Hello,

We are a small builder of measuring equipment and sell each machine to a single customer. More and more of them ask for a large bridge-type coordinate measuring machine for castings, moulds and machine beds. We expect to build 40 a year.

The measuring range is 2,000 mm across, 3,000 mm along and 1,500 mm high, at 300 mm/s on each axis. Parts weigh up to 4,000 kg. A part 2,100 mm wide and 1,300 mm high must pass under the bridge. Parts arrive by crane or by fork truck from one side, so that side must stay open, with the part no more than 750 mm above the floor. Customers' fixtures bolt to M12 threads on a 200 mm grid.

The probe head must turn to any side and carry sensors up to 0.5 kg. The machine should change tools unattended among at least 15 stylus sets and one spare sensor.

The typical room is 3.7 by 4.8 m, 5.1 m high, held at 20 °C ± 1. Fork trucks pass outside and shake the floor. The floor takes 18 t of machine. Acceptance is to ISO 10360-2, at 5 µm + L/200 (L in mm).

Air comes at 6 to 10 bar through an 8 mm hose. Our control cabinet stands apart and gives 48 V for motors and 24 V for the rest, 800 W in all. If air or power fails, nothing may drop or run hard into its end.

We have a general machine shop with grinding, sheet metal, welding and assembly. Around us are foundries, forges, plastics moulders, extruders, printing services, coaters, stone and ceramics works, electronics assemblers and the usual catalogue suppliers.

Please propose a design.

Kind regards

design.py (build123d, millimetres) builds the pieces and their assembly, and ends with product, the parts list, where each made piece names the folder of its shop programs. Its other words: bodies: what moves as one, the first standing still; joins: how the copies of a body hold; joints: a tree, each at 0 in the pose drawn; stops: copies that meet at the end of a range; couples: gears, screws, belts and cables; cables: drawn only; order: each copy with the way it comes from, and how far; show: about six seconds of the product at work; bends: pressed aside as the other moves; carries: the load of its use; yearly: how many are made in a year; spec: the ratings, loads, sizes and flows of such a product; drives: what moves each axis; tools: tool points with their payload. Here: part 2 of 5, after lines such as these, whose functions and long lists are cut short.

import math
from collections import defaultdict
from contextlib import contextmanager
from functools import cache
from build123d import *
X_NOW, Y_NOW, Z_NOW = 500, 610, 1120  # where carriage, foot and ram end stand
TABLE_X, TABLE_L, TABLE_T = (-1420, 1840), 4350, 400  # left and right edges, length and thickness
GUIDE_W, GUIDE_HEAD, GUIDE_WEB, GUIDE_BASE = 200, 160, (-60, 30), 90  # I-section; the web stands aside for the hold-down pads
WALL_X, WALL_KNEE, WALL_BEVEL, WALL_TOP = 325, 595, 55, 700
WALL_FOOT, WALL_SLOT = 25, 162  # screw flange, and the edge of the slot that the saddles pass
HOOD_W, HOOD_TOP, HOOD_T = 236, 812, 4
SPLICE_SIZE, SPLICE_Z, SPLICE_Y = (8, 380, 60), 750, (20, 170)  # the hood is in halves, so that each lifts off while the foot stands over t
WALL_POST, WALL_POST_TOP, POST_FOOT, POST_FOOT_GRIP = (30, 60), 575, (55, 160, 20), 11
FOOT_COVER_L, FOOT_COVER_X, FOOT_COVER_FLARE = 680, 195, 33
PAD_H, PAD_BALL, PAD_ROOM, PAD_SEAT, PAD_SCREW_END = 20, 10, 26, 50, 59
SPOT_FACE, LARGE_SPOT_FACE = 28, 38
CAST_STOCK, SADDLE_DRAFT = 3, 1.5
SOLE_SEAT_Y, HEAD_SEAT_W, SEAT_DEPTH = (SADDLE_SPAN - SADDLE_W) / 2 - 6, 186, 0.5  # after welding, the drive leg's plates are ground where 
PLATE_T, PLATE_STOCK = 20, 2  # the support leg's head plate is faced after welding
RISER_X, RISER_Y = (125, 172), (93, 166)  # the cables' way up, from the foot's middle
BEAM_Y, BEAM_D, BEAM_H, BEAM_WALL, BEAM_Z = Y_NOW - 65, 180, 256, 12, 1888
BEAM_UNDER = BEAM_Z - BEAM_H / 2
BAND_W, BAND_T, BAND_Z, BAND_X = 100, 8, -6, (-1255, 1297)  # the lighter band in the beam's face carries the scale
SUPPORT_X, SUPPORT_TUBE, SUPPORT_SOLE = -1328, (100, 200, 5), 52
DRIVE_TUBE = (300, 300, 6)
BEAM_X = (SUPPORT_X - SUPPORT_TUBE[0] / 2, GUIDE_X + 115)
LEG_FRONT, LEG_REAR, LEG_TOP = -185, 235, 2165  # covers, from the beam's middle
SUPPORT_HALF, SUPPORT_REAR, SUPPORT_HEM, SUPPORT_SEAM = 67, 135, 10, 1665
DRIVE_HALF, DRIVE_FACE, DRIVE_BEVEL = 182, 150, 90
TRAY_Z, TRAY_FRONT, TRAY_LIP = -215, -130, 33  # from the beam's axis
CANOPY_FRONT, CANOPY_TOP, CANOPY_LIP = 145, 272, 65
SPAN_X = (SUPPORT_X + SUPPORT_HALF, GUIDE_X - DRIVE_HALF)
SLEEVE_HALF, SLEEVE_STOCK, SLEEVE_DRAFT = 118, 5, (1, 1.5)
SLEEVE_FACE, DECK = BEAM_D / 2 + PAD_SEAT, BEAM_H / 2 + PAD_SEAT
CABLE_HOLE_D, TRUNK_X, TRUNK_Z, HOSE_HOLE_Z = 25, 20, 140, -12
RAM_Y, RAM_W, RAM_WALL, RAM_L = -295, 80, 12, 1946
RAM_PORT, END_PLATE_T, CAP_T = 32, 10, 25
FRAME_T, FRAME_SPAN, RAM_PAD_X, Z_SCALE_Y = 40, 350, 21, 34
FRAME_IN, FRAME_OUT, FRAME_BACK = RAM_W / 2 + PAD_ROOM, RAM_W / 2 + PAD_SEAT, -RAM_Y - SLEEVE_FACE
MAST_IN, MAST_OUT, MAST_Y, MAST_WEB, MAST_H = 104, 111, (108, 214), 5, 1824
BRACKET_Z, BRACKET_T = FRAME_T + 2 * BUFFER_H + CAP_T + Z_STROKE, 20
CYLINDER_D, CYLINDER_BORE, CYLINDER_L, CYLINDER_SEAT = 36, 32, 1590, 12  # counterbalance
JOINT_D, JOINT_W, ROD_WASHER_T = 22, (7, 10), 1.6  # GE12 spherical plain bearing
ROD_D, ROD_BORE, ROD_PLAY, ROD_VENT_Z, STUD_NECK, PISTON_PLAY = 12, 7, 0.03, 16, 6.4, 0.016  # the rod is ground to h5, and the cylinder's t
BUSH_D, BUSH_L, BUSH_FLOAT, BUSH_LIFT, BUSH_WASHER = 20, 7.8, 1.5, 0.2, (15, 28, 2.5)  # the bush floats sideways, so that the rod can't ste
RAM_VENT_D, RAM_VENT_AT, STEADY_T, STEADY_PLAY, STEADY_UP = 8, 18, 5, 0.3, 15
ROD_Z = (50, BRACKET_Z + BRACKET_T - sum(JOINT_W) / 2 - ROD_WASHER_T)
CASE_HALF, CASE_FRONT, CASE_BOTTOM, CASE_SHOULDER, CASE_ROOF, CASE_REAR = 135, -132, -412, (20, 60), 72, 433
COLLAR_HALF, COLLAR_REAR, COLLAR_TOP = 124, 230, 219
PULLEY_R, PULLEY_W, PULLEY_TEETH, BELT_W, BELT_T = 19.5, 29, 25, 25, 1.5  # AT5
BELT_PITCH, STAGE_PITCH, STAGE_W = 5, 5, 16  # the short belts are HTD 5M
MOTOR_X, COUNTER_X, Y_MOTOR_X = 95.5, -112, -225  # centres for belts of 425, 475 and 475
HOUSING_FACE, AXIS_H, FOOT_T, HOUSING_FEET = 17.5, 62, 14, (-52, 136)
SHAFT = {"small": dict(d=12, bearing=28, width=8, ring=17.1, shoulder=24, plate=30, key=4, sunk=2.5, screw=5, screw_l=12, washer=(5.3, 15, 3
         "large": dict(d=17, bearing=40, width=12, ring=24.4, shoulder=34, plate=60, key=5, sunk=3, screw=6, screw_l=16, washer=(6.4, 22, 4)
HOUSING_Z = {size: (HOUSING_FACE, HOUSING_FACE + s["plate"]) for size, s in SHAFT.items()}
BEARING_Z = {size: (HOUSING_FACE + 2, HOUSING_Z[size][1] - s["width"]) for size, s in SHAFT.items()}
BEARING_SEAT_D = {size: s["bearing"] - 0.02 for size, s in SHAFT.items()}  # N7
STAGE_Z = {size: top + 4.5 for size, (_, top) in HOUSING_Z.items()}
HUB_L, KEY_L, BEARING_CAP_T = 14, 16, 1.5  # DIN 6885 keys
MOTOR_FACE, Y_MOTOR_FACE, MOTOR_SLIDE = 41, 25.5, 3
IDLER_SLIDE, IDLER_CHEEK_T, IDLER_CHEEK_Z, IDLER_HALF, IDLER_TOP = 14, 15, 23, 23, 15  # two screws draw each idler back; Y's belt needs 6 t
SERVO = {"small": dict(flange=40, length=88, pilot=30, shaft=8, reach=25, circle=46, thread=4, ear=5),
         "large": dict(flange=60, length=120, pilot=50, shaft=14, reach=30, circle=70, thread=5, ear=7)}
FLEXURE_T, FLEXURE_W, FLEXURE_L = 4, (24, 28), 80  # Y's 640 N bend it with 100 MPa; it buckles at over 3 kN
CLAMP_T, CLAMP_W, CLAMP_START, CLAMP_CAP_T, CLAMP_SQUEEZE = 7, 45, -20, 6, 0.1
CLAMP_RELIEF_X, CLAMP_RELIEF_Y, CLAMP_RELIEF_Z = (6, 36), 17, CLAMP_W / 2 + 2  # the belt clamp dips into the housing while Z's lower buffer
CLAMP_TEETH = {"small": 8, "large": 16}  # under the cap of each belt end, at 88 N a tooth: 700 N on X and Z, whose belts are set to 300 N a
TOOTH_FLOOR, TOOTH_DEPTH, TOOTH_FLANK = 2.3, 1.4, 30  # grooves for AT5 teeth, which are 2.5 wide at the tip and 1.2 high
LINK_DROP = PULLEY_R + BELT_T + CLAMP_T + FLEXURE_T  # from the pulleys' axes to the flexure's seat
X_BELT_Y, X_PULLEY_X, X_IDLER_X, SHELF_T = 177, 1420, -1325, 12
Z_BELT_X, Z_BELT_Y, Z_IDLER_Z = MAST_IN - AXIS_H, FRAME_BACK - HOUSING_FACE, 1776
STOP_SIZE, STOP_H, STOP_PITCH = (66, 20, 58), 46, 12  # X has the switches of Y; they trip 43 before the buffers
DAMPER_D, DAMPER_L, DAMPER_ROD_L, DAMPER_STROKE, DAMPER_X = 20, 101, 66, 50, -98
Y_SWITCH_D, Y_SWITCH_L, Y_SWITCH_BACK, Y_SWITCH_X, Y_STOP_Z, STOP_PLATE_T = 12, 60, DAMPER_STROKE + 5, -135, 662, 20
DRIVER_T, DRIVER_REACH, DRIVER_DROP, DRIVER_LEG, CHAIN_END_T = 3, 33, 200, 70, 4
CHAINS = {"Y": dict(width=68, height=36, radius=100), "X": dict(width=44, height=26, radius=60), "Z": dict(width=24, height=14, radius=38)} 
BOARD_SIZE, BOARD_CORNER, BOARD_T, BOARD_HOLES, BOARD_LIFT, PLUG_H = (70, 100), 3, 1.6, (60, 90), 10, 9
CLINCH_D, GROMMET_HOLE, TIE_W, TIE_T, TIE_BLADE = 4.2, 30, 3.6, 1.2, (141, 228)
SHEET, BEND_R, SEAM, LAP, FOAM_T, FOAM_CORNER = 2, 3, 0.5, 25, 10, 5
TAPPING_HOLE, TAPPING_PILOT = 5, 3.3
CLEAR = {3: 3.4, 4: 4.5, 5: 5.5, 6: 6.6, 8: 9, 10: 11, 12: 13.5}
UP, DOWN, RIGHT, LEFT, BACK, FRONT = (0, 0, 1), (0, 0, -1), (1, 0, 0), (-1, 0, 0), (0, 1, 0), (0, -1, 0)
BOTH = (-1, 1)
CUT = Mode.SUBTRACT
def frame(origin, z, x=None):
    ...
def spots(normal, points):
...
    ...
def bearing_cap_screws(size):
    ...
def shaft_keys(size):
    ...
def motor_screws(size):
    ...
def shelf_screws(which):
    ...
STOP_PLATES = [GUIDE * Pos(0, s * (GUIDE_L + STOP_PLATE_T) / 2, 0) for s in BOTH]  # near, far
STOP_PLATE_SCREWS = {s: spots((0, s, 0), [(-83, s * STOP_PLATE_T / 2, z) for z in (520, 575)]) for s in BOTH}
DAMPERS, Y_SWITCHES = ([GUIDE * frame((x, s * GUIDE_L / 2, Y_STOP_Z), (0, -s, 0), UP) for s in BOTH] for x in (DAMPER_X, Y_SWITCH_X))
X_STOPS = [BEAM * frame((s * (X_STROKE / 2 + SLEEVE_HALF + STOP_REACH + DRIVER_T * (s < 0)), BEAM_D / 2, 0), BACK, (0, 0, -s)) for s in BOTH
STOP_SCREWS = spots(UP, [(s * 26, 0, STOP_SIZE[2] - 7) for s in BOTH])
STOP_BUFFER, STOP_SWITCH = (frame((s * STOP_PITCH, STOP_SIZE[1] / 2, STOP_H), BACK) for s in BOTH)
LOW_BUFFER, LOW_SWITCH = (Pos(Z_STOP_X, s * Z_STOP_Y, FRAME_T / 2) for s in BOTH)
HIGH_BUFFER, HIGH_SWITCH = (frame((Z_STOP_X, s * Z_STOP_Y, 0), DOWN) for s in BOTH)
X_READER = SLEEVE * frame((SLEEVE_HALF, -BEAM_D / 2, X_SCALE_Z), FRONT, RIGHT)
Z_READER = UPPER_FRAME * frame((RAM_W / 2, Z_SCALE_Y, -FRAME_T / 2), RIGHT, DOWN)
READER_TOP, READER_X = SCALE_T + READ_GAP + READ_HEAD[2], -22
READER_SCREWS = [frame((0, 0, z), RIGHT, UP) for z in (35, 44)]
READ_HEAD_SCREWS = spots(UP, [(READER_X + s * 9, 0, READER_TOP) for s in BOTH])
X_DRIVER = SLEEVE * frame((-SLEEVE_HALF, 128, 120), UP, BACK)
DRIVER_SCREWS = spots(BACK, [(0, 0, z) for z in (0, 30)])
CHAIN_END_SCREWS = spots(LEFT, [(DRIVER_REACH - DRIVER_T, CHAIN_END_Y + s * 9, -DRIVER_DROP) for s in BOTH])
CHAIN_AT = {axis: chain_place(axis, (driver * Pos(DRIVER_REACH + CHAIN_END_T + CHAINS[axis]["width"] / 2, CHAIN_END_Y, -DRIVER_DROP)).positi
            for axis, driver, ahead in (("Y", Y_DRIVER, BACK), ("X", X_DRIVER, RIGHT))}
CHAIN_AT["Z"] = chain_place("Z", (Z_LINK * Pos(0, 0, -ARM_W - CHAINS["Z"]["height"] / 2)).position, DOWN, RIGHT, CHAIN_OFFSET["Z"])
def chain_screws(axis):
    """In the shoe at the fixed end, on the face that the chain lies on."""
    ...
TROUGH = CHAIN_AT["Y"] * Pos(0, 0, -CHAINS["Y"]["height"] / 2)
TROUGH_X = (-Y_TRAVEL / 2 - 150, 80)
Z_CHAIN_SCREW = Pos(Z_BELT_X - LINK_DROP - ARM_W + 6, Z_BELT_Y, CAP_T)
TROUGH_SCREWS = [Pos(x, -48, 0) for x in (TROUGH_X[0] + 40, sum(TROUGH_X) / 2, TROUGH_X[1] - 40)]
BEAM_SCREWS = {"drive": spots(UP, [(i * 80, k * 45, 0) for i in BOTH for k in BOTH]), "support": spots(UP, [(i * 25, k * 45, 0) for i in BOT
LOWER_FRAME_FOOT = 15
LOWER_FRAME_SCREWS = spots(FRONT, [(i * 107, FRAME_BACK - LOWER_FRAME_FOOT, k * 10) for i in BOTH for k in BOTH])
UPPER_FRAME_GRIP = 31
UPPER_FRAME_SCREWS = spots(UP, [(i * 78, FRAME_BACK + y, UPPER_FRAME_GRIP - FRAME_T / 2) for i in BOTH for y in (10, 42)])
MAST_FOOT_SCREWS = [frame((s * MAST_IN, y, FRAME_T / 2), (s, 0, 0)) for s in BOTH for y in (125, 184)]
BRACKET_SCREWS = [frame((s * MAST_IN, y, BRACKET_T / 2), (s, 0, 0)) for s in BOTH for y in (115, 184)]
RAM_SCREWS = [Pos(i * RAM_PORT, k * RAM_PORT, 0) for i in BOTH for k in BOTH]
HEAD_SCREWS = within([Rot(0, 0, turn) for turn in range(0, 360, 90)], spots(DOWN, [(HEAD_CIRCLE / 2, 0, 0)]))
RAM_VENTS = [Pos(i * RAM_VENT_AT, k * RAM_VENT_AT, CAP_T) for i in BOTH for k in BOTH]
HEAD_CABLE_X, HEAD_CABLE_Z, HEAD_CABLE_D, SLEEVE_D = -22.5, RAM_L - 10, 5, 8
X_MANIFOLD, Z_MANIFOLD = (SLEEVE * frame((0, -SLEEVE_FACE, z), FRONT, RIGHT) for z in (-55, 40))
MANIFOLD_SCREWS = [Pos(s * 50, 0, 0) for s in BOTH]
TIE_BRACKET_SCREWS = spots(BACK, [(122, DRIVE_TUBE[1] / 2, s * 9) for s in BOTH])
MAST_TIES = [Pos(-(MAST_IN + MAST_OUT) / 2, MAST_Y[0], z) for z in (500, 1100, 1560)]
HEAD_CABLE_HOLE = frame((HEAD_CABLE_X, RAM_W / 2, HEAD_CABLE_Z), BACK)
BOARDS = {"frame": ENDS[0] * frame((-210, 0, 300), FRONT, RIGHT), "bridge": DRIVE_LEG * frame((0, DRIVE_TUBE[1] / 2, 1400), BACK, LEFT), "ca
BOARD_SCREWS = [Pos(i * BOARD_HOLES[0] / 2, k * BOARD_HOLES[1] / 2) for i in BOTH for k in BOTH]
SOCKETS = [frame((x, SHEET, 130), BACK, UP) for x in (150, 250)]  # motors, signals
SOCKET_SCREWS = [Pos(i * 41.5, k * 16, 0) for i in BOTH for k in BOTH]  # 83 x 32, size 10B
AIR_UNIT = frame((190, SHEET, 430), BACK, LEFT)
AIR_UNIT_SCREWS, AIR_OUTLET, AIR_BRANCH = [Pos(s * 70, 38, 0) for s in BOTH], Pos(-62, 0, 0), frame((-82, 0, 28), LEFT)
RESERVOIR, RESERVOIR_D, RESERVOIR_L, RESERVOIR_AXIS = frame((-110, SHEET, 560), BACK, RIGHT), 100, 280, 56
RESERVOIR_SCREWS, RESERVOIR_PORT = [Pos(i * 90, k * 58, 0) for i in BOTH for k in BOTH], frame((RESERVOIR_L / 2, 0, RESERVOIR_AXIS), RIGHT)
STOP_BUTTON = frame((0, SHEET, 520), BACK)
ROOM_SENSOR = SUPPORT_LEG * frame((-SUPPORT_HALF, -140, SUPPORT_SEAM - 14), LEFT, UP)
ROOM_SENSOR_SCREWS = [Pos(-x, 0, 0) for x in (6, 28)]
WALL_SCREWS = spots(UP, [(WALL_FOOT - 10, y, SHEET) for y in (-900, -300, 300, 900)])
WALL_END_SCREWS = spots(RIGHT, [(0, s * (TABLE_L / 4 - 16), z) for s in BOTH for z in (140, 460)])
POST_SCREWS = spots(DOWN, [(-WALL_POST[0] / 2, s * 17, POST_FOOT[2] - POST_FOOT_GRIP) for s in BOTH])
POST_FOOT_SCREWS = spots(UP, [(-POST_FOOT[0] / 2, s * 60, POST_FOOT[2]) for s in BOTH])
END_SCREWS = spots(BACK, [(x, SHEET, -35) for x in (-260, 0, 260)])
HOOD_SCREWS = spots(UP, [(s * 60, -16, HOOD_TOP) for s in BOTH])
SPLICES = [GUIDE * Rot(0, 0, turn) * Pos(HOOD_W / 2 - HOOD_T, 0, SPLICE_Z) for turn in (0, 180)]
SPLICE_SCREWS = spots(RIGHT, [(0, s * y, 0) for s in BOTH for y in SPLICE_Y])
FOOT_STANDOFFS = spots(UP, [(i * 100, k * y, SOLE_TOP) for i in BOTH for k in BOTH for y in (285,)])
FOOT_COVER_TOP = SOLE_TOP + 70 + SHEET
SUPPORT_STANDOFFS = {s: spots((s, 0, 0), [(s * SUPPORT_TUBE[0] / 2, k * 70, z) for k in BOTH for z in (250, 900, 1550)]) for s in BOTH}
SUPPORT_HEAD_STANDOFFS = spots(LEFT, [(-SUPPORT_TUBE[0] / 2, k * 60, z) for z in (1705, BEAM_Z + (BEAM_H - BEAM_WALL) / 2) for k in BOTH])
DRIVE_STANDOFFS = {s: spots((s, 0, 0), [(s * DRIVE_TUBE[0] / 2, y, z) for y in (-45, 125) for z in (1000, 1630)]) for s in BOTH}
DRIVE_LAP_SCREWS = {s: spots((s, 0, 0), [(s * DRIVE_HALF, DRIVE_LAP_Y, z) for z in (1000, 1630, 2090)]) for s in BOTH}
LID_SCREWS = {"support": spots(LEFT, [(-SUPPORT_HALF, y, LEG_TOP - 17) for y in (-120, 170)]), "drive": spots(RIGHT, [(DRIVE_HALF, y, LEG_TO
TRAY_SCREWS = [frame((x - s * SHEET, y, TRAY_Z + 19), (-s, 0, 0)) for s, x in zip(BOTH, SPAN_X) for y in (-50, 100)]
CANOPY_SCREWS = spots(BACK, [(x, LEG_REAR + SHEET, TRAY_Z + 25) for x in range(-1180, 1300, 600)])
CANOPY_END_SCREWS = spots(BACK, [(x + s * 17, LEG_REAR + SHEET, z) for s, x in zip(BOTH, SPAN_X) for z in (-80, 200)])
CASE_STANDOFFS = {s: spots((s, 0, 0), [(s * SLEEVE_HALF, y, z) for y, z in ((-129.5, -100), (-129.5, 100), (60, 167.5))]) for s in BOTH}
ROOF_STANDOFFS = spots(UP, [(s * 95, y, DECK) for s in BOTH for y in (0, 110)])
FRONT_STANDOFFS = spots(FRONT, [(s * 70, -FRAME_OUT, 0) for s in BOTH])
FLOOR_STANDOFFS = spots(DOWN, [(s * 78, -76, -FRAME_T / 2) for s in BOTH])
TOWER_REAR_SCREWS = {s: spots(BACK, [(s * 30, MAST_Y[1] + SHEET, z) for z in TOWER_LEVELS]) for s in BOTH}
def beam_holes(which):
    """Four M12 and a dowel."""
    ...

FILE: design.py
def make_drive_head_plate():
    across = about(0, DRIVE_TUBE[0] + 16)
    with BuildPart() as part:
        prism("z", (SEAT_DEPTH - PLATE_T, SEAT_DEPTH), oblong(across, across, 22))
        block(across, about(0, HEAD_SEAT_W), (0, SEAT_DEPTH), CUT)
        beam_holes("drive")
    return part.part


def support_plate_section():
    return oblong(about(0, SUPPORT_TUBE[0] + 16), about(0, SUPPORT_TUBE[1] + 16), 12)


def make_support_head_plate():
    with BuildPart() as part:
        prism("z", (-PLATE_T, 0), support_plate_section())
        beam_holes("support")
    return part.part


def make_support_foot_plate():
    with BuildPart() as part:
        prism("z", (-PLATE_T, 0), support_plate_section())
        drill(HERE, 20, PLATE_T)
    return part.part


# ---------------------------------------------------------------- beam and carriage


def beam_section(stock=0.0):
    """Two cells; the face has a recess between its guide lands."""
    y, z, band = BEAM_D / 2, BEAM_H / 2, about(BAND_Z, BAND_W + 1)
    face, inside, rib = -y - stock, -y + BAND_T + 8, 4
    corner = 3 if stock else 2
    section = outline((face, -z - stock, corner), (y + stock, -z - stock, corner), (y + stock, z + stock, corner), (face, z + stock, corner),
                      (face, band[1]), (BAND_T - y, band[1]), (BAND_T - y, band[0]), (face, band[0]))
    return section - [oblong((inside, y - BEAM_WALL), span, 8) for span in ((BEAM_WALL - z, -rib), (rib, z - BEAM_WALL))]


def make_crossbeam():
    bolts = seen_from(BEAM, within(DRIVE_HEAD, BEAM_SCREWS["drive"]) + within(SUPPORT_HEAD, BEAM_SCREWS["support"]))
    with BuildPart() as part:
        prism("x", BEAM_X, beam_section().face())
        counterbore(raised(bolts, BEAM_WALL), 12, BEAM_WALL, 22, BEAM_H)
        drill(raised(seen_from(BEAM, [DRIVE_HEAD, SUPPORT_HEAD]), BEAM_WALL), 8, BEAM_WALL)
        drill(seen_from(BEAM, within(X_STOPS, raised(STOP_SCREWS, 7 - STOP_SIZE[2]))), 6, BEAM_WALL)
        for which, (place, _, _) in SHELVES.items():
            drill(seen_from(BEAM, within(place, raised(shelf_screws(which), -SHELF_T))), 8, BEAM_WALL + 2)
        tap(seen_from(BEAM, within(SUPPORT_LEG, SUPPORT_HEAD_STANDOFFS[2:])), 5, 10)
    return part.part


def make_scale_carrier():
    """Bonded in the beam's recess over its whole length, so that the scale lies flat."""
    with BuildPart() as part:
        block(BAND_X, about(0, BAND_T), about(0, BAND_W))
    return part.part


LUG_TOP, LUG_START, LUG_END = X_AXIS_Z - LINK_DROP, X_BELT_Y - 18, X_BELT_Y + 19


@cache
def sleeve_casting():
    """A sleeve round the beam, with a lug for the belt."""
    face, deck, rear, bottom = SLEEVE_FACE + SLEEVE_STOCK, DECK + SLEEVE_STOCK, SLEEVE_FACE + 4, -DECK - CAST_STOCK
    lug = (LUG_TOP - 16, LUG_TOP + SLEEVE_STOCK)
    section = outline((-face, bottom + 5, 5), (-60, bottom, 100), (rear, bottom, 14), (rear, lug[0], 5), (LUG_END, lug[0], 5), (LUG_END, lug[1], 5),
                      (rear + 10, lug[1], 10), (rear - 4, deck, 10), (-face, deck, 5))
    room = oblong(about(0, BEAM_D + 2 * PAD_ROOM), about(0, BEAM_H + 2 * PAD_ROOM), 10)
    with BuildPart() as part:
        extrude(Plane.YZ * section, SLEEVE_HALF, both=True, taper=SLEEVE_DRAFT[0])
        extrude(Plane.YZ * room, SLEEVE_HALF, both=True, taper=-SLEEVE_DRAFT[1], mode=CUT)
    return part.part


def make_carriage_body():
    across = about(0, 3 * SLEEVE_HALF)
    with BuildPart() as part:
        add(sleeve_casting())
        block(across, (-SLEEVE_FACE - 10, -SLEEVE_FACE), (-200, 200), CUT)
        block(across, (-200, 200), (DECK, DECK + 10), CUT)
        block(across, (LUG_START, LUG_END + 10), (LUG_TOP, DECK), CUT)
        rod(SPOT_FACE, (0, 6), seats(SLEEVE_PADS[5:]), CUT)
        drill(seats(SLEEVE_PADS), 12, PAD_SEAT)
        drill([frame((s * TRUNK_X, k * (SLEEVE_FACE + 6), TRUNK_Z), (0, k, 0)) for s in BOTH for k in BOTH] + spots(FRONT, [(0, -SLEEVE_FACE, HOSE_HOLE_Z)]), CABLE_HOLE_D, 50)
        tap(seen_from(SLEEVE, within(LOWER_FRAME, raised(LOWER_FRAME_SCREWS, -LOWER_FRAME_FOOT))), 8, 13)
        tap(seen_from(SLEEVE, within(UPPER_FRAME, raised(UPPER_FRAME_SCREWS, -UPPER_FRAME_GRIP))), 8, 16)
        tap(seen_from(SLEEVE, within([X_MANIFOLD, Z_MANIFOLD], MANIFOLD_SCREWS)), 4, 12)
        tap(seen_from(SLEEVE, within(X_LINK, LINK_SCREWS)), 5, 10)
        tap(seen_from(SLEEVE, within(X_READER, READER_SCREWS)), 3, 8)
        tap(seen_from(SLEEVE, within(X_DRIVER, DRIVER_SCREWS)), 6, 16)
        tap(CASE_STANDOFFS[-1] + CASE_STANDOFFS[1] + ROOF_STANDOFFS, 5, 10)
    return part.part


def ram_frame(legs):
    """A ring for six pad screws, with two legs to the carriage body."""
    span = about(0, FRAME_T)
    prism("z", span, outline(*symmetric((FRAME_OUT, -FRAME_OUT, 8), *legs, (FRAME_IN, FRAME_OUT, 9))))
    prism("z", span, oblong((-FRAME_IN, FRAME_IN), (-FRAME_IN, FRAME_IN), 9), CUT)
    drill(seats(FRAME_PADS), 12, PAD_SEAT)


def switch_hole(places, thickness):
    """M8 x 1 for a limit switch, relieved behind."""
    drill(places, 8, thickness)
    drill(raised(places, -16), 9, thickness - 16)


def make_lower_ram_frame():
    foot = FRAME_BACK - LOWER_FRAME_FOOT
    with BuildPart() as part:
        ram_frame([(FRAME_OUT, foot, 9), (SLEEVE_HALF, foot, 2), (SLEEVE_HALF, FRAME_BACK, 2), (FRAME_IN, FRAME_BACK, 2)])
        drill(LOWER_FRAME_SCREWS, CLEAR[8], LOWER_FRAME_FOOT)
        tap(FLOOR_STANDOFFS, 5, 10)
    return part.part


def make_upper_ram_frame():
    back = MAST_Y[1] - MAST_WEB - 1
    with BuildPart() as part:
        ram_frame([(FRAME_OUT, 75, 20), (MAST_IN, 100, 20), (MAST_IN, back, 5), (FRAME_IN, back, 3)])
        counterbore(UPPER_FRAME_SCREWS, 8, UPPER_FRAME_GRIP, 15, FRAME_T)
        tap(seen_from(UPPER_FRAME, within(Z_DRIVE, raised(HOUSING_SCREWS, -FOOT_T))), 6, 13)
        tap(seen_from(UPPER_FRAME, within(COLUMN, MAST_FOOT_SCREWS)), 8, 15)
        tap(seen_from(UPPER_FRAME, within(Z_READER, READER_SCREWS)), 3, 8)
        tap(FRONT_STANDOFFS, 5, 10)
        tap([LOW_BUFFER], 6, 12)
        switch_hole([LOW_SWITCH], FRAME_T)
    return part.part


def mast_section():
    return outline(*symmetric((MAST_OUT, MAST_Y[1], 2), (MAST_OUT, MAST_Y[0], 2), (MAST_IN, MAST_Y[0], 2), (MAST_IN, MAST_Y[1] - MAST_WEB, 3)))


def make_mast():
    """A channel that carries the idler, the top bracket and the tower's covers."""
    flange = MAST_OUT - MAST_IN
    idler = seen_from(COLUMN, within(within(Z_IDLER, IDLER_CHEEKS), IDLER_SCREWS))
    clamp = seen_from(COLUMN, within(within(Z_LINK * CLAMP, clamp_caps("small")), clamp_cap_screws("small")))
    with BuildPart() as part:
        prism("z", (0, MAST_H), mast_section())
        drill(raised(MAST_FOOT_SCREWS, flange), CLEAR[8], flange)
        drill(raised(seen_from(COLUMN, within(BRACKET, BRACKET_SCREWS)) + idler, flange), CLEAR[6], flange)
        drill(within(MAST_TIES, [frame((-flange / 2, 8, 0), LEFT)]), 7, flange)
        drill(spots(RIGHT, [(MAST_OUT, p.position.Y, p.position.Z) for p in clamp]), 12, flange)  # for the driver
        drill(seen_from(COLUMN, within(CHAIN_AT["Z"], chain_screws("Z"))), 4, flange)
        drill(raised(TOWER_REAR_SCREWS[-1] + TOWER_REAR_SCREWS[1], -SHEET), 5, MAST_WEB)
    return part.part


def make_top_bracket():
    """The counterbalance rod hangs from it; the belt passes its window and the chain its notch."""
    back, span = MAST_Y[1] - MAST_WEB - 1, (0, BRACKET_T)
    with BuildPart() as part:
        prism("z", span, outline((-95, -38, 10), (30, -38, 20), (MAST_IN, 95, 20), (MAST_IN, back, 5), (-MAST_IN, back, 5), (-MAST_IN, 95, 20), (-95, 60, 20)))
        prism("z", span, oblong((3, 70), about(Z_BELT_Y, 58), 7), CUT)
        prism("z", span, oblong((-MAST_OUT - 10, -7), about(Z_BELT_Y, 30), 7), CUT)
        drill([Pos(0, 0, BRACKET_T)], JOINT_D, JOINT_W[0])
        drill([Pos(0, 0, BRACKET_T)], 18, BRACKET_T)
        tap(BRACKET_SCREWS, 6, 12)
        drill([HIGH_BUFFER], 6, BRACKET_T)
        drill([HIGH_SWITCH], 8, BRACKET_T)
    return part.part


# ---------------------------------------------------------------- ram and counterbalance


def ram_section(stock=0.0):
    inner = RAM_W / 2 - RAM_WALL
    return (oblong(about(0, RAM_W + 2 * stock), about(0, RAM_W + 2 * stock), 3 if stock else 2) - oblong((-inner, inner), (-inner, inner), 10)).face()


def make_ram():
    with BuildPart() as part:
        prism("z", (END_PLATE_T, RAM_L), ram_section())
        tap(raised(RAM_SCREWS, RAM_L) + within(Pos(0, 0, END_PLATE_T) * Rot(180, 0, 0), RAM_SCREWS), 6, 14)
        drill([HEAD_CABLE_HOLE], SLEEVE_D, 20)
    return part.part


END_PLATE_GRIP, CAP_GRIP = 3.5, CAP_T - 7
END_PLATE_SCREWS = within(Pos(0, 0, END_PLATE_T - END_PLATE_GRIP) * Rot(180, 0, 0), RAM_SCREWS)


def make_ram_end_plate():
    with BuildPart() as part:
        prism("z", (0, END_PLATE_T), oblong(about(0, RAM_W - 1), about(0, RAM_W - 1), 3))
        counterbore(END_PLATE_SCREWS, 6, END_PLATE_GRIP, 11, END_PLATE_T)
        drill(HEAD_SCREWS, 4, END_PLATE_T)
        rod(20, (0, END_PLATE_T), mode=CUT)  # centres the probe head
    return part.part


def make_ram_cap():
    """It closes the cylinder and vents the ram round it; its wing meets the buffers and its arm takes belt and chain."""
    half, arm = RAM_W / 2, (Z_BELT_X - LINK_DROP - ARM_W, Z_BELT_X - LINK_DROP)
    with BuildPart() as part:
        prism("z", (0, CAP_T), outline((-92, -half, 6), (half, -half, 3), (half, half, 3), (arm[1], half, 9), (arm[1], Z_BELT_Y + 14, 2), (arm[0], Z_BELT_Y + 14, 2),
                                       (arm[0], half, 9), (-92, half, 6)))
        counterbore(raised(RAM_SCREWS, CAP_GRIP), 6, CAP_GRIP, 11, CAP_T)
        rod(CYLINDER_D + 0.1, (0, CYLINDER_SEAT), mode=CUT)
        rod(BUSH_D + 2 * BUSH_FLOAT, (0, CYLINDER_SEAT + BUSH_LIFT + BUSH_L), mode=CUT)
        rod(ROD_D + 2 * BUSH_FLOAT, (0, CAP_T), mode=CUT)
        drill(RAM_VENTS, RAM_VENT_D, CAP_T)  # the air that passes the piston leaves by these 200 mm2
        tap(seen_from(CAP, within(Z_LINK, LINK_SCREWS)), 5, 10)
        tap([Z_CHAIN_SCREW], 4, 9)
    return part.part


def make_rod_bush():
    """It lies loose in the cap, over a washer. The air holds its top against the cap; on the rod it seals by its narrow gap alone."""
    r, bore = BUSH_D / 2, (ROD_D + ROD_PLAY) / 2
    with BuildPart() as part:
        turned((bore, 0), (r, 0), (r, BUSH_L), (bore + 0.5, BUSH_L), (bore, BUSH_L - 0.5))
    return part.part


def make_cylinder_steady():
    """Bonded on the cylinder's lower end, it centres this in the ram. Air and the head cable pass between its arms."""
    across = 2 * (RAM_W / 2 - RAM_WALL - STEADY_PLAY)
    with BuildPart() as part:
        for u, v in ((across, 14), (14, across)):
            prism("z", (0, STEADY_T), oblong(about(0, u), about(0, v), 2))
        rod(CYLINDER_D + 10, (0, STEADY_T))
        rod(CYLINDER_D + 0.3, (0, STEADY_T), mode=CUT)
    return part.part


def make_balance_cylinder():
    with BuildPart() as part:
        rod(CYLINDER_D, (-CYLINDER_L, 0))
        rod(CYLINDER_BORE, (-CYLINDER_L, 0), mode=CUT)
    return part.part


def make_balance_rod():
    """A tube with M8 x 1 in both ends: the air goes down it and leaves just over the piston."""
    length = ROD_Z[1] - ROD_Z[0]
    with BuildPart() as part:
        rod(ROD_D, (0, length))
        rod(ROD_BORE, (0, length), mode=CUT)
        drill(spots(DOWN, [(0, 0, 0)]) + [Pos(0, 0, length)], 8, 12)
        drill(spots(RIGHT, [(ROD_D / 2, 0, ROD_VENT_Z)]), 3.5, ROD_D)
    return part.part


def make_ball_piston():
    """A zone of a ball, with no seal: it tilts in the bore and floats on the air that leaks past. It is turned to suit its cylinder."""
    with BuildPart() as part:
        with Locations((0, 0, -18)):
            Sphere((CYLINDER_BORE - PISTON_PLAY) / 2)
        block((-20, 20), (-20, 20), (-26, -10), Mode.INTERSECT)
        turned((0, -10), (6, -10), (6, 0), (STUD_NECK / 2, 0), (STUD_NECK / 2, 2), (4, 2), (4, 9.2), (STUD_NECK / 2, 10), (0, 10))  # M8 x 1
        hexagon(6, (-26, -20), CUT)
        rod(6.2, (-26, -18), mode=CUT)
    return part.part


ROD_END_L, ROD_END_HEAD = JOINT_W[1] + ROD_WASHER_T, 12
ROD_FITTING = Pos(0, 0, ROD_Z[1] + ROD_END_L + ROD_END_HEAD)


def make_rod_end():
    """A hollow screw: it clamps the ball joint's inner ring to the rod, and takes the air fitting, M8 x 1."""
    shoulder, top = ROD_WASHER_T + 0.5, ROD_END_L + ROD_END_HEAD
    with BuildPart() as part:
        turned((0, -10), (STUD_NECK / 2, -10), (4, -9.2), (4, 0), (STUD_NECK / 2, 0), (STUD_NECK / 2, shoulder), (5.5, shoulder), (5.98, shoulder + 0.5), (5.98, ROD_END_L),
               (7.5, ROD_END_L), (7.5, top), (0, top))
        tap([Pos(0, 0, top)], 8, 7, 1)
        rod(4.2, (-10, top), mode=CUT)
        for s in BOTH:
            block((s * 6.5, s * 10), (-10, 10), (top - 8, top), CUT)
    return part.part


# ---------------------------------------------------------------- drives


def bearing_seat(places, size):
    s, (low, high) = SHAFT[size], HOUSING_Z[size]
    top = raised(places, high)
    drill(top, BEARING_SEAT_D[size], high - BEARING_Z[size][0])
    drill(top, s["shoulder"], high - low)
    tap(within(top, bearing_cap_screws(size)), 3, 8)


def motor_seat(place, size, thickness):
    """Slots, so that the motor tightens its belt."""
    face = place * Pos(0, 0, thickness)
    slots([face], SERVO[size]["pilot"] + 0.2, MOTOR_SLIDE, thickness)
    slots(within(face, motor_screws(size)), CLEAR[SERVO[size]["thread"]], MOTOR_SLIDE, thickness)


def make_drive_housing():
    base, foot, span = -AXIS_H, FOOT_T - AXIS_H, HOUSING_Z["small"]
    left, right = HOUSING_FEET[0] - 8, HOUSING_FEET[1] + 8
    with BuildPart() as part:
        prism("z", span, outline((left, base), (right, base), (right, foot, 2), (MOTOR_X + 26, foot, 7), (MOTOR_X + 26, 26, 6), (-26, 26, 20), (-26, foot, 7), (left, foot, 2)))
        prism("z", span, oblong((26, 58), (-46, 12), 8), CUT)
        prism("z", (span[0], MOTOR_FACE), oblong((MOTOR_X - 27, MOTOR_X + 40), (-27, 40), 7), CUT)
        prism("z", (span[0], CLAMP_RELIEF_Z), oblong(CLAMP_RELIEF_X, (CLAMP_RELIEF_Y, 40), 7), CUT)
        bearing_seat(HERE, "small")
        motor_seat(MOTOR, "small", span[1] - MOTOR_FACE)
        drill(HOUSING_SCREWS, CLEAR[6], FOOT_T)
    return part.part


def make_y_drive_plate():
    base, foot, span = -AXIS_H, BRACKET_GRIP - AXIS_H, HOUSING_Z["large"]
    with BuildPart() as part:
        prism("z", span, outline((-305, base), (-50, base, 20), (34, -30, 30), (34, 38, 30), (Y_MOTOR_X - 42, 38, 8), (Y_MOTOR_X - 42, foot, 9), (-305, foot, 3)))
        prism("z", (Y_MOTOR_FACE, span[1]), oblong((Y_MOTOR_X - 60, Y_MOTOR_X + 38), (-34, 50), 9), CUT)
        bearing_seat([Location(), Pos(COUNTER_X, 0, 0)], "large")
        motor_seat(Y_MOTOR, "large", Y_MOTOR_FACE - span[0])
        tap([ROLLER * ROLLER_SCREW], 8, 17)
        drill(Y_PLATE_SCREWS, CLEAR[8], BRACKET_GRIP)
        rod(15, (0, 80), Y_PLATE_SCREWS[:2], CUT)
    return part.part


def bearing_cap(size):
    s = SHAFT[size]
    with BuildPart() as part:
        prism("z", (0, BEARING_CAP_T), oblong(about(0, s["bearing"] + 8), about(0, s["bearing"] + 23), 15))
        rod(s["shoulder"], (0, BEARING_CAP_T), mode=CUT)
        drill(raised(bearing_cap_screws(size), BEARING_CAP_T), CLEAR[3], BEARING_CAP_T)
    return part.part


def make_bearing_cap():
    return bearing_cap("small")


def make_y_bearing_cap():
    return bearing_cap("large")


def collar_span(size):
    return BEARING_Z[size][0] + SHAFT[size]["width"], BEARING_Z[size][1]


def bearing_spacer(size):
    """It lies between the outer rings, so that both are pressed home without loading the balls."""
    with BuildPart() as part:
        rod(SHAFT[size]["bearing"] - 0.2, collar_span(size))
        rod(SHAFT[size]["shoulder"], collar_span(size), mode=CUT)
    return part.part


def make_bearing_spacer():
    return bearing_spacer("small")


def make_y_bearing_spacer():
    return bearing_spacer("large")


def shaft_span(size):
    """Both ends stay short of the hubs' faces, which the end screws clamp."""
    return 0.5 - PULLEY_W / 2, STAGE_Z[size] + HUB_L - 0.5


def keyway(size):
    return SHAFT[size]["key"], KEY_L - SHAFT[size]["key"], SHAFT[size]["sunk"]


def collar_radius(size):
    return math.floor(SHAFT[size]["ring"] - 1) / 2


def drive_shaft(size):
    s, (low, high), collar, shoulder = SHAFT[size], shaft_span(size), collar_span(size), collar_radius(size)
    r = s["d"] / 2
    with BuildPart() as part:
        turned((0, low), (r - 0.5, low), (r, low + 0.5), (r, collar[0]), (shoulder, collar[0]), (shoulder, collar[1]), (r, collar[1]), (r, high - 0.5), (r - 0.5, high), (0, high))
        tap([Pos(0, 0, high), frame((0, 0, low), DOWN)], s["screw"], 2 * s["screw"] + 1)
        slots(shaft_keys(size), *keyway(size))
    return part.part


def make_drive_shaft():
    return drive_shaft("small")


def make_y_drive_shaft():
    return drive_shaft("large")


AXLE_COLLAR, AXLE_END = PULLEY_W / 2 - SHAFT["small"]["width"], IDLER_CHEEK_Z + IDLER_CHEEK_T / 2


def make_idler_axle():
    """Its ends slide in the cheeks, and are tapped across for the take-up screws."""
    r, shoulder = SHAFT["small"]["d"] / 2, collar_radius("small")
    half = [(shoulder, AXLE_COLLAR), (r, AXLE_COLLAR), (r, PULLEY_W / 2), (r - 0.05, PULLEY_W / 2 + 0.5), (r - 0.05, AXLE_END - 0.5), (r - 0.5, AXLE_END), (0, AXLE_END)]
    with BuildPart() as part:
        turned(*((u, -z) for u, z in reversed(half)), *half)
        drill(within(IDLER_CHEEKS, [frame((-r, 0, 0), LEFT)]), 6, 2 * r)
    return part.part


def idler_cheek(*corners):
    """The slot for the axle, and the hole for the screw that draws it back."""
    prism("z", about(0, IDLER_CHEEK_T), outline(*corners, (IDLER_HALF, IDLER_TOP, 4), (-IDLER_HALF, IDLER_TOP, 4)))
    slots([Pos(0, 0, IDLER_CHEEK_T / 2)], SHAFT["small"]["d"], IDLER_SLIDE, IDLER_CHEEK_T)
    drill([TAKE_UP_SCREW], CLEAR[6], IDLER_HALF)


def make_idler_block():
    """Two of them carry the idler of X or Z."""
    with BuildPart() as part:
        idler_cheek((-IDLER_HALF, -AXIS_H), (IDLER_HALF, -AXIS_H))
        tap(IDLER_SCREWS, 6, 15)
    return part.part


def make_y_idler_bracket():
    """Two of them stand on the guide's near end."""
    back, bottom = IDLER_HALF - BRACKET_GRIP, Y_BRACKET_SCREWS[1].position.Y - 15
    with BuildPart() as part:
        idler_cheek((-IDLER_HALF, -80, 20), (back, -120, 20), (back, bottom, 3), (IDLER_HALF, bottom))
        drill(Y_BRACKET_SCREWS, CLEAR[8], BRACKET_GRIP)
    return part.part


def shelf(which):
    prism("y", (-AXIS_H - SHELF_T, -AXIS_H), oblong(SHELVES[which][1], SHELF_Z[which], 6))
    drill(shelf_screws(which), CLEAR[8], SHELF_T)


def make_drive_shelf():
    with BuildPart() as part:
        shelf("drive")
        drill(raised(HOUSING_SCREWS, -FOOT_T), 6, SHELF_T)
    return part.part


def make_idler_shelf():
    with BuildPart() as part:
        shelf("idler")
        drill(raised(within(IDLER_CHEEKS, IDLER_SCREWS), SHELF_T), CLEAR[6], SHELF_T)
    return part.part


def make_flexure():
    """A short waisted blade: it passes the belt's pull, and twists where belt and guide are not in line."""
    waist, wide = (w / 2 for w in FLEXURE_W)
    half = [(-9, wide, 3), (10, wide, 5), (18, waist, 10), (FLEXURE_L - 28, waist, 10), (FLEXURE_L - 20, wide, 5), (FLEXURE_L + 17, wide, 3)]
    with BuildPart() as part:
        prism("z", (0, FLEXURE_T), outline(*half, *((x, -y, r) for x, y, r in reversed(half))))
        drill(raised(LINK_SCREWS, FLEXURE_T) + raised(within(CLAMP, CLAMP_ROOT_SCREWS), FLEXURE_T), CLEAR[5], FLEXURE_T)
    return part.part

def belt_clamp(size):
    """Its channel is shallower than the belt's back, so that the caps squeeze this."""
    span, top = (CLAMP_START, CLAMP_START + 2 * cap_length(size) + 1), CLAMP_T + BELT_T - CLAMP_SQUEEZE
    with BuildPart() as part:
        prism("z", (0, top), oblong(span, about(0, CLAMP_W), 3))
        block(span, about(0, BELT_W + 1), (CLAMP_T, top), CUT)
        drill(CLAMP_ROOT_SCREWS, 5, CLAMP_T)
        drill(raised(within(clamp_caps(size), clamp_cap_screws(size)), -CLAMP_CAP_T), 4, top)
    return part.part


def make_belt_clamp():
    return belt_clamp("small")


def make_y_belt_clamp():
    return belt_clamp("large")


def tooth_places(size):
    return [(k - (CLAMP_TEETH[size] - 1) / 2) * BELT_PITCH for k in range(CLAMP_TEETH[size])]


def clamp_cap(size):
    """Its grooves take the teeth of one belt end."""
    floor = TOOTH_FLOOR / 2
    mouth = floor + TOOTH_DEPTH * math.tan(math.radians(TOOTH_FLANK))
    with BuildPart() as part:
        block(about(0, cap_length(size)), about(0, CLAMP_W), (0, CLAMP_CAP_T))
        for x in tooth_places(size):
            prism("y", about(0, CLAMP_W), outline((x - mouth, 0), (x + mouth, 0), (x + floor, TOOTH_DEPTH), (x - floor, TOOTH_DEPTH)), CUT)
        drill(clamp_cap_screws(size), CLEAR[4], CLAMP_CAP_T)
    return part.part


def make_clamp_cap():
    return clamp_cap("small")


def make_y_clamp_cap():
    return clamp_cap("large")


def make_stop_plate():
    """On each end of the guide, for damper and limit switch."""
    edge, top, side = -GUIDE_W / 2, Y_STOP_Z + 20, Y_SWITCH_X - 14
    with BuildPart() as part:
        prism("y", about(0, STOP_PLATE_T), outline((edge, 505, 3), (-66, 505, 3), (-66, 590, 20), (DAMPER_X + 18, 615, 20), (DAMPER_X + 18, top, 5), (side, top, 5), (side, top - 35, 10), (edge, 590, 20)))
        drill(STOP_PLATE_SCREWS[1], CLEAR[8], STOP_PLATE_T)
        drill(seen_from(STOP_PLATES[0], DAMPERS[:1]), DAMPER_D, STOP_PLATE_T)
        drill(seen_from(STOP_PLATES[0], Y_SWITCHES[:1]), Y_SWITCH_D, STOP_PLATE_T)
    return part.part


def make_stop_block():
    width, thickness, height = STOP_SIZE
    with BuildPart() as part:
        prism("y", about(0, thickness), outline(*symmetric((width / 2, 0), (width / 2, height, 1))))
        counterbore(STOP_SCREWS, 6, height, 11, height)
        drill([STOP_BUFFER], 6, thickness)
        drill([STOP_SWITCH], Y_SWITCH_D, thickness)
    return part.part


def make_read_head_bracket():
    """Its slots set the gap to the scale."""
    with BuildPart() as part:
        prism("y", about(0, 16), strip((READER_X - 17, READER_TOP), (SHEET, READER_TOP), (SHEET, 50)))
        drill(raised(READ_HEAD_SCREWS, SHEET), CLEAR[3], SHEET)
        slots(raised(READER_SCREWS, SHEET), CLEAR[3], 2, SHEET)
    return part.part


def make_chain_driver():
    low, knee = -DRIVER_DROP - 14, -DRIVER_DROP + 14
    edge = DRIVER_REACH - DRIVER_T - BEND_R - 4
    with BuildPart() as part:
        prism("z", (low, knee), strip((-10, 0), (DRIVER_REACH, 0), (DRIVER_REACH, DRIVER_LEG), t=DRIVER_T))
        prism("y", (0, DRIVER_T), outline((-10, knee), (edge, knee), (edge, 0, 20), (12, 41, 6), (-10, 41, 6)))
        drill(raised(DRIVER_SCREWS, DRIVER_T), CLEAR[6], DRIVER_T)
        drill(CHAIN_END_SCREWS, CLEAR[4], DRIVER_T)
    return part.part


def make_chain_trough():
    side = CHAINS["Y"]["width"] / 2 + 6
    with BuildPart() as part:
        prism("x", TROUGH_X, strip((-60, -SHEET), (side, -SHEET), (side, 34)))
        slots(TROUGH_SCREWS, CLEAR[6], 6, SHEET)
        drill(seen_from(TROUGH, within(CHAIN_AT["Y"], chain_screws("Y"))), TAPPING_HOLE, SHEET)
    return part.part


def make_tie_bracket():
    """The lines that rise behind the drive leg are tied to its blade."""
    (x, end), back = TIE_BLADE, DRIVE_TUBE[1] / 2
    with BuildPart() as part:
        prism("z", about(0, 34), strip((113, back), (x, back), (x, end)))
        drill(raised(TIE_BRACKET_SCREWS, SHEET), CLEAR[5], SHEET)
        prism("x", (x - SHEET, x), oblong((back + 10, back + 13), about(0, 6), 0.5), CUT)
    return part.part


def make_junction_board():
    with BuildPart() as part:
        prism("z", (0, BOARD_T), oblong(about(0, BOARD_SIZE[0]), about(0, BOARD_SIZE[1]), BOARD_CORNER))
        drill(raised(BOARD_SCREWS, BOARD_T), 3.2, BOARD_T)
    return part.part


# ---------------------------------------------------------------- covers


def lap_holes(screws, under=None):
    """Holes for tapping screws: clear in the sheet under their heads, or pilots in a sheet that lies so far under them."""
    if under is None:
        drill(screws, TAPPING_HOLE, SHEET)
    else:
        drill(raised(screws, -under), TAPPING_PILOT, SHEET)


def standoff_holes(standoffs, length):
    drill(raised(standoffs, length + SHEET), 6, SHEET)


def make_guide_wall():
    """Four of them, end to end on both sides of the guide."""
    with BuildPart() as part:  # each side is parted in the middle, for the length of the brake
        prism("y", about(0, TABLE_L / 2 - 2 * SEAM), strip((WALL_FOOT, SHEET), (0, SHEET), (0, WALL_KNEE), (-WALL_BEVEL, WALL_TOP), (WALL_SLOT - WALL_X, WALL_TOP)))
        drill(WALL_SCREWS, 7.5, SHEET)
        lap_holes(WALL_END_SCREWS)
    return part.part


WALL_JOINT_SCREWS = [p for p in seen_from(WALL_POSTS[0], within(WALLS[:2], WALL_END_SCREWS)) if abs(p.position.Y) < 100]
END_TAB_SCREWS = [p for p in seen_from(ENDS[0], within(WALLS, WALL_END_SCREWS)) if abs(p.position.Y) < 100]


def make_wall_post():
    """It stands behind the joint of two walls."""
    with BuildPart() as part:
        block((-WALL_POST[0], 0), about(0, WALL_POST[1]), (POST_FOOT[2], WALL_POST_TOP))
        tap(raised(WALL_JOINT_SCREWS, -SHEET), 4, 8)
        tap(raised(POST_SCREWS, -POST_FOOT_GRIP), 8, 16)
    return part.part


def make_wall_post_foot():
    width, length, height = POST_FOOT
    with BuildPart() as part:
        prism("z", (0, height), oblong((-width, 0), about(0, length), 6))
        counterbore(POST_SCREWS, 8, POST_FOOT_GRIP, 15, height)
        drill(POST_FOOT_SCREWS, CLEAR[8], height)
    return part.part


def hood_section():
    half = HOOD_W / 2
    return strip((half, WALL_TOP), (half, HOOD_TOP), (-half, HOOD_TOP), (-half, WALL_TOP), t=HOOD_T)


def make_guide_hood():
    """Two of them span the guide, and pass through the foot between the saddles and the sole plate."""
    with BuildPart() as part:
        prism("y", (SEAM, TABLE_L / 2 - SEAM), hood_section())
        drill(seen_from(GUIDE, within(ENDS[0], HOOD_SCREWS)), TAPPING_HOLE, HOOD_T)
        drill([p for p in seen_from(GUIDE, raised(within(SPLICES, SPLICE_SCREWS), HOOD_T)) if p.position.Y > 0], CLEAR[6], HOOD_T)
    return part.part


def make_hood_splice():
    """Inside each flange of the hood, across its joint."""
    thickness, length, height = SPLICE_SIZE
    with BuildPart() as part:
        block((-thickness, 0), about(0, length), about(0, height))
        drill(SPLICE_SCREWS, 6, thickness)
    return part.part


def end_cover():
    """Three tabs carry the walls and the hood."""
    side, top, tab, zone = WALL_X - SHEET, HOOD_TOP - HOOD_T, -30, BEND_R + SHEET + 3
    prism("y", (0, SHEET), outline(*symmetric((WALL_X, -60, 5), (WALL_X, WALL_KNEE), (WALL_X - WALL_BEVEL, WALL_TOP), (HOOD_W / 2, WALL_TOP, 3), (HOOD_W / 2, HOOD_TOP + 6, 4))))
    for s in BOTH:
        block((s * (side - zone), s * 400), (0, SHEET), (97, 503), CUT)
    block((-93, 93), (0, SHEET), (top - zone, 900), CUT)
    prism("z", (100, 500), strip((side, tab), (side, SHEET), (-side, SHEET), (-side, tab)))
    prism("x", (-90, 90), strip((SHEET, top - 30), (SHEET, top), (tab, top)))
    drill(END_SCREWS, CLEAR[8], SHEET)
    lap_holes(END_TAB_SCREWS, SHEET)
    lap_holes(HOOD_SCREWS, HOOD_T)


def make_far_end_cover():
    """It carries a junction board, both sockets, the air unit and the reservoir."""
    with BuildPart() as part:
        end_cover()
        for place in SOCKETS:
            extrude(place * oblong(about(0, 65), about(0, 36), 2), SHEET, dir=FRONT, mode=CUT)
        lap_holes(within(SOCKETS, SOCKET_SCREWS) + within(AIR_UNIT, AIR_UNIT_SCREWS) + within(RESERVOIR, RESERVOIR_SCREWS), 0)
        drill([AIR_UNIT * AIR_OUTLET], 30, SHEET)
        drill(seen_from(ENDS[0], within(BOARDS["frame"], BOARD_SCREWS)), CLINCH_D, SHEET)
    return part.part


def make_near_end_cover():
    with BuildPart() as part:
        end_cover()
        drill([STOP_BUTTON], 22.5, SHEET)
    return part.part


def foot_cover(s):
    """The front (-1) or rear (1) half; hood and leg pass through it."""
    top, hem, end, zone = FOOT_COVER_TOP, WALL_TOP + 6, FOOT_COVER_L / 2, BEND_R + SHEET
    x, leg = FOOT_COVER_X, BEAM_Y - Y_NOW
    hood = HOOD_W / 2 + 6
    with BuildPart() as part:
        prism("y", (s * SEAM, s * (end - SHEET - SEAM)), strip((x + FOOT_COVER_FLARE, hem), (x, top), (-x, top), (-x, hem)))
        block((-x - 5, x + 10), (s * (end - zone - 3), s * end), (top - zone - 3, top), CUT)
        path = [(s * end, top - 20), (s * end, top), (s * (end - 20), top)]
        prism("x", (zone + 3 - x, x - zone - 3), strip(*path[::s]))
        prism("y", (s * end, s * (end - SHEET)), outline((-x, hem), (-hood, hem), (-hood, HOOD_TOP + 3, 5), (hood, HOOD_TOP + 3, 5), (hood, hem), (x + FOOT_COVER_FLARE, hem),
                                                          (x + 1, top - zone - 3), (-x, top - zone - 3)))
        prism("z", (top - SHEET, top), oblong(about(0, DRIVE_TUBE[0] + 8), about(leg, DRIVE_TUBE[1] + 8), 12), CUT)
        prism("z", (top - SHEET, top), oblong(RISER_X, (RISER_Y[0] - 20, RISER_Y[1]), 8), CUT)
        standoff_holes(FOOT_STANDOFFS, 70)
    return part.part


def make_front_foot_cover():
    return foot_cover(-1)


def make_rear_foot_cover():
    return foot_cover(1)


def support_shell(rear, span):
    prism("z", span, strip((SUPPORT_HALF, rear), (-SUPPORT_HALF, rear), (-SUPPORT_HALF, LEG_FRONT), (SUPPORT_HALF, LEG_FRONT)))


def make_support_leg_cover():
    with BuildPart() as part:
        support_shell(SUPPORT_REAR, (SUPPORT_HEM, SUPPORT_SEAM - 1))
        standoff_holes(SUPPORT_STANDOFFS[-1], 15)
        lap_holes(seen_from(SUPPORT_LEG, within(ROOM_SENSOR, ROOM_SENSOR_SCREWS)), 0)
    return part.part


def make_support_head_cover():
    with BuildPart() as part:
        support_shell(LEG_REAR, (SUPPORT_SEAM + 1, LEG_TOP))
        standoff_holes(SUPPORT_HEAD_STANDOFFS, 15)
        lap_holes(LID_SCREWS["support"] + raised(seen_from(SUPPORT_LEG, within(BEAM, CANOPY_END_SCREWS[:2])), -SHEET))
        drill(seen_from(SUPPORT_LEG, [ROOM_SENSOR * Pos(28, 0, 0)]), 8, SHEET)
    return part.part


PANEL_TOP, PANEL_REAR, CABLE_GAP = BEAM_UNDER - 3, LEG_REAR - SHEET - SEAM, (160, 222)


def make_support_leg_panel():
    front, rear = LEG_FRONT + SHEET + SEAM, SUPPORT_REAR - SHEET - SEAM
    gap_z = BEAM_Z + TRAY_Z + 6
    with BuildPart() as part:
        prism("x", (SUPPORT_HALF - SHEET, SUPPORT_HALF), outline((front, SUPPORT_HEM), (rear, SUPPORT_HEM), (rear, SUPPORT_SEAM + 1, 1), (PANEL_REAR, SUPPORT_SEAM + 1), (PANEL_REAR, PANEL_TOP),
                                                                (CABLE_GAP[1], PANEL_TOP), (CABLE_GAP[1], gap_z, 5), (CABLE_GAP[0], gap_z, 5), (CABLE_GAP[0], PANEL_TOP), (front, PANEL_TOP)))
        standoff_holes(SUPPORT_STANDOFFS[1], 15)
        lap_holes(seen_from(SUPPORT_LEG, within(BEAM, TRAY_SCREWS[:2])), SHEET)
    return part.part


def leg_lid(s, half, front, leg):
    """The inner side of a leg's head, and its top. s points from the leg to the beam."""
    inner, lip, zone = s * half, -s * (half - SHEET), BEND_R + SHEET + 3
    path = [(inner, PANEL_TOP + 2), (inner, LEG_TOP), (lip, LEG_TOP), (lip, LEG_TOP - 30)]
    prism("y", (front, PANEL_REAR), strip(*path[::s]))
    for y in ((PANEL_REAR - 4, PANEL_REAR), (front - 1, front + 4 if s > 0 else front + 24)):
        block((lip, lip + s * zone), y, (LEG_TOP - 30, LEG_TOP), CUT)
    flange = (PANEL_TOP + 2, LEG_TOP - 50)
    block((inner, inner - s * SHEET), (LEG_REAR - SHEET - zone, LEG_REAR), (flange[0], flange[1] + 3), CUT)
    path = [(inner, LEG_REAR - 15), (inner, LEG_REAR - SHEET), (inner - s * 30, LEG_REAR - SHEET)]
    prism("z", flange, strip(*path[::s]))
    top, belt = BEAM_Z + BEAM_H / 2 + 3, (X_BELT_Y - 25, X_BELT_Y + 36)  # belt and chain pass
    prism("x", (inner, inner - s * SHEET), outline((-BEAM_D / 2 - 3, PANEL_TOP), (belt[1], PANEL_TOP), (belt[1], BEAM_Z + X_AXIS_Z + 32, 5), (belt[0], BEAM_Z + X_AXIS_Z + 32, 5),
                                                  (belt[0], top, 5), (-BEAM_D / 2 - 3, top, 2)), CUT)
    lap_holes(seen_from(leg, within(BEAM, CANOPY_END_SCREWS)), 2 * SHEET)


def make_support_leg_lid():
    with BuildPart() as part:
        leg_lid(1, SUPPORT_HALF, LEG_FRONT + SHEET + SEAM, SUPPORT_LEG)
        lap_holes(LID_SCREWS["support"], SHEET)
    return part.part


DRIVE_COVER_Z, DRIVE_SEAM = (FOOT_COVER_TOP + 4, LEG_TOP), LEG_FRONT + DRIVE_BEVEL


def make_drive_leg_front():
    side = DRIVE_HALF - SHEET
    with BuildPart() as part:
        prism("z", DRIVE_COVER_Z, strip(*symmetric((-side, DRIVE_SEAM + LAP), (-side, DRIVE_SEAM), (-DRIVE_FACE, LEG_FRONT))))
        for z in ((PANEL_TOP, BEAM_Z + BEAM_H / 2 + 3), (LEG_TOP - 8, LEG_TOP)):
            prism("z", z, outline((-side - 5, DRIVE_SEAM - 8), (-side + 10, DRIVE_SEAM - 3), (-side + 10, 0), (-side - 5, 0)), CUT)
        lap_holes(DRIVE_LAP_SCREWS[-1] + DRIVE_LAP_SCREWS[1], SHEET)
    return part.part


def make_drive_leg_cover():
    with BuildPart() as part:
        prism("z", DRIVE_COVER_Z, strip((DRIVE_HALF, DRIVE_SEAM + 1), (DRIVE_HALF, LEG_REAR), (-DRIVE_HALF, LEG_REAR)))
        standoff_holes(DRIVE_STANDOFFS[1], 30)
        lap_holes(DRIVE_LAP_SCREWS[1] + LID_SCREWS["drive"] + raised(seen_from(DRIVE_LEG, within(BEAM, CANOPY_END_SCREWS[2:])), -SHEET))
    return part.part


def make_drive_leg_panel():
    gap_z, hem = BEAM_Z + TRAY_Z + 6, DRIVE_COVER_Z[0]
    with BuildPart() as part:
        prism("x", (-DRIVE_HALF, SHEET - DRIVE_HALF), outline((DRIVE_SEAM + 1, hem), (PANEL_REAR, hem), (PANEL_REAR, PANEL_TOP), (CABLE_GAP[1], PANEL_TOP), (CABLE_GAP[1], gap_z, 5),
                                                             (CABLE_GAP[0], gap_z, 5), (CABLE_GAP[0], PANEL_TOP), (DRIVE_SEAM + 1, PANEL_TOP)))
        standoff_holes(DRIVE_STANDOFFS[-1], 30)
        lap_holes(DRIVE_LAP_SCREWS[-1][:2])
        lap_holes(seen_from(DRIVE_LEG, within(BEAM, TRAY_SCREWS[2:])), SHEET)
    return part.part


def make_drive_leg_lid():
    inset = SHEET + 1
    with BuildPart() as part:
        leg_lid(-1, DRIVE_HALF, DRIVE_SEAM + 1, DRIVE_LEG)
        prism("z", (LEG_TOP - SHEET, LEG_TOP), outline(*symmetric((DRIVE_FACE - inset, LEG_FRONT + inset, 3), (DRIVE_HALF - 10, DRIVE_SEAM - 14), (DRIVE_HALF - 10, DRIVE_SEAM + 5))))
        block((-DRIVE_HALF, SHEET - DRIVE_HALF), (DRIVE_SEAM, -BEAM_D / 2), (PANEL_TOP, BEAM_Z + BEAM_H / 2 + 3), CUT)
        lap_holes(DRIVE_LAP_SCREWS[-1][2:])
        lap_holes(LID_SCREWS["drive"], SHEET)
    return part.part


def make_beam_tray():
    tab, zone = (-70, 130), BEND_R + SHEET + 3
    with BuildPart() as part:
        prism("x", (SPAN_X[0] + 1, SPAN_X[1] - 1), strip((TRAY_FRONT, TRAY_Z + TRAY_LIP), (TRAY_FRONT, TRAY_Z), (LEG_REAR, TRAY_Z), (LEG_REAR, TRAY_Z + 40)))
        for s, x in zip(BOTH, SPAN_X):
            block((x, x - s * zone), (tab[0] - 3, tab[1] + 3), (TRAY_Z, TRAY_Z + SHEET), CUT)
        prism("y", tab, strip((SPAN_X[0], TRAY_Z + 30), (SPAN_X[0], TRAY_Z), (SPAN_X[1], TRAY_Z), (SPAN_X[1], TRAY_Z + 30)))
        lap_holes(TRAY_SCREWS)
        lap_holes(CANOPY_SCREWS, SHEET)
        lap_holes(seen_from(BEAM, within(CHAIN_AT["X"], chain_screws("X"))))
    return part.part


def make_beam_canopy():
    """The white cover behind the beam, over belt and chain."""
    rear, hem = LEG_REAR + SHEET, TRAY_Z + 10
    with BuildPart() as part:
        prism("x", (SPAN_X[0] + 1, SPAN_X[1] - 1), strip((rear, hem), (rear, CANOPY_TOP), (CANOPY_FRONT, CANOPY_TOP), (CANOPY_FRONT, CANOPY_TOP - CANOPY_LIP)))
        prism("y", (LEG_REAR, rear), oblong((SPAN_X[0] - 30, SPAN_X[1] + 30), (hem, CANOPY_TOP - 12), 4))
        lap_holes(CANOPY_SCREWS + CANOPY_END_SCREWS)
    return part.part


def carriage_side(s):
    beam_face, beam_top = -RAM_Y - BEAM_D / 2, BEAM_H / 2 - DECK
    lip_y, lip_z = TRAY_FRONT - RAM_Y, TRAY_Z + TRAY_LIP - DECK
    path = [(s * CASE_HALF, CASE_BOTTOM), (s * CASE_HALF, CASE_SHOULDER[0]), (s * COLLAR_HALF, CASE_SHOULDER[1]), (s * COLLAR_HALF, COLLAR_TOP)]
    with BuildPart() as part:
        prism("y", (CASE_FRONT, CASE_REAR), strip(*path[::s]))
        prism("x", (0, s * 200), outline((CASE_FRONT - 1, CASE_BOTTOM - 1), (lip_y - 4, CASE_BOTTOM - 1), (lip_y - 4, lip_z + 4, 3), (beam_face - 6, lip_z + 4, 3), (beam_face - 6, beam_top + 6, 5),
                                         (CASE_REAR + 1, beam_top + 6), (CASE_REAR + 1, CASE_ROOF), (COLLAR_REAR, CASE_ROOF, 3), (COLLAR_REAR, COLLAR_TOP + 1), (CASE_FRONT - 1, COLLAR_TOP + 1)), Mode.INTERSECT)
        standoff_holes(seen_from(COLUMN, within(SLEEVE, CASE_STANDOFFS[s])), 15)
    return part.part


def make_left_carriage_cover():
    return carriage_side(-1)


def make_right_carriage_cover():
    return carriage_side(1)
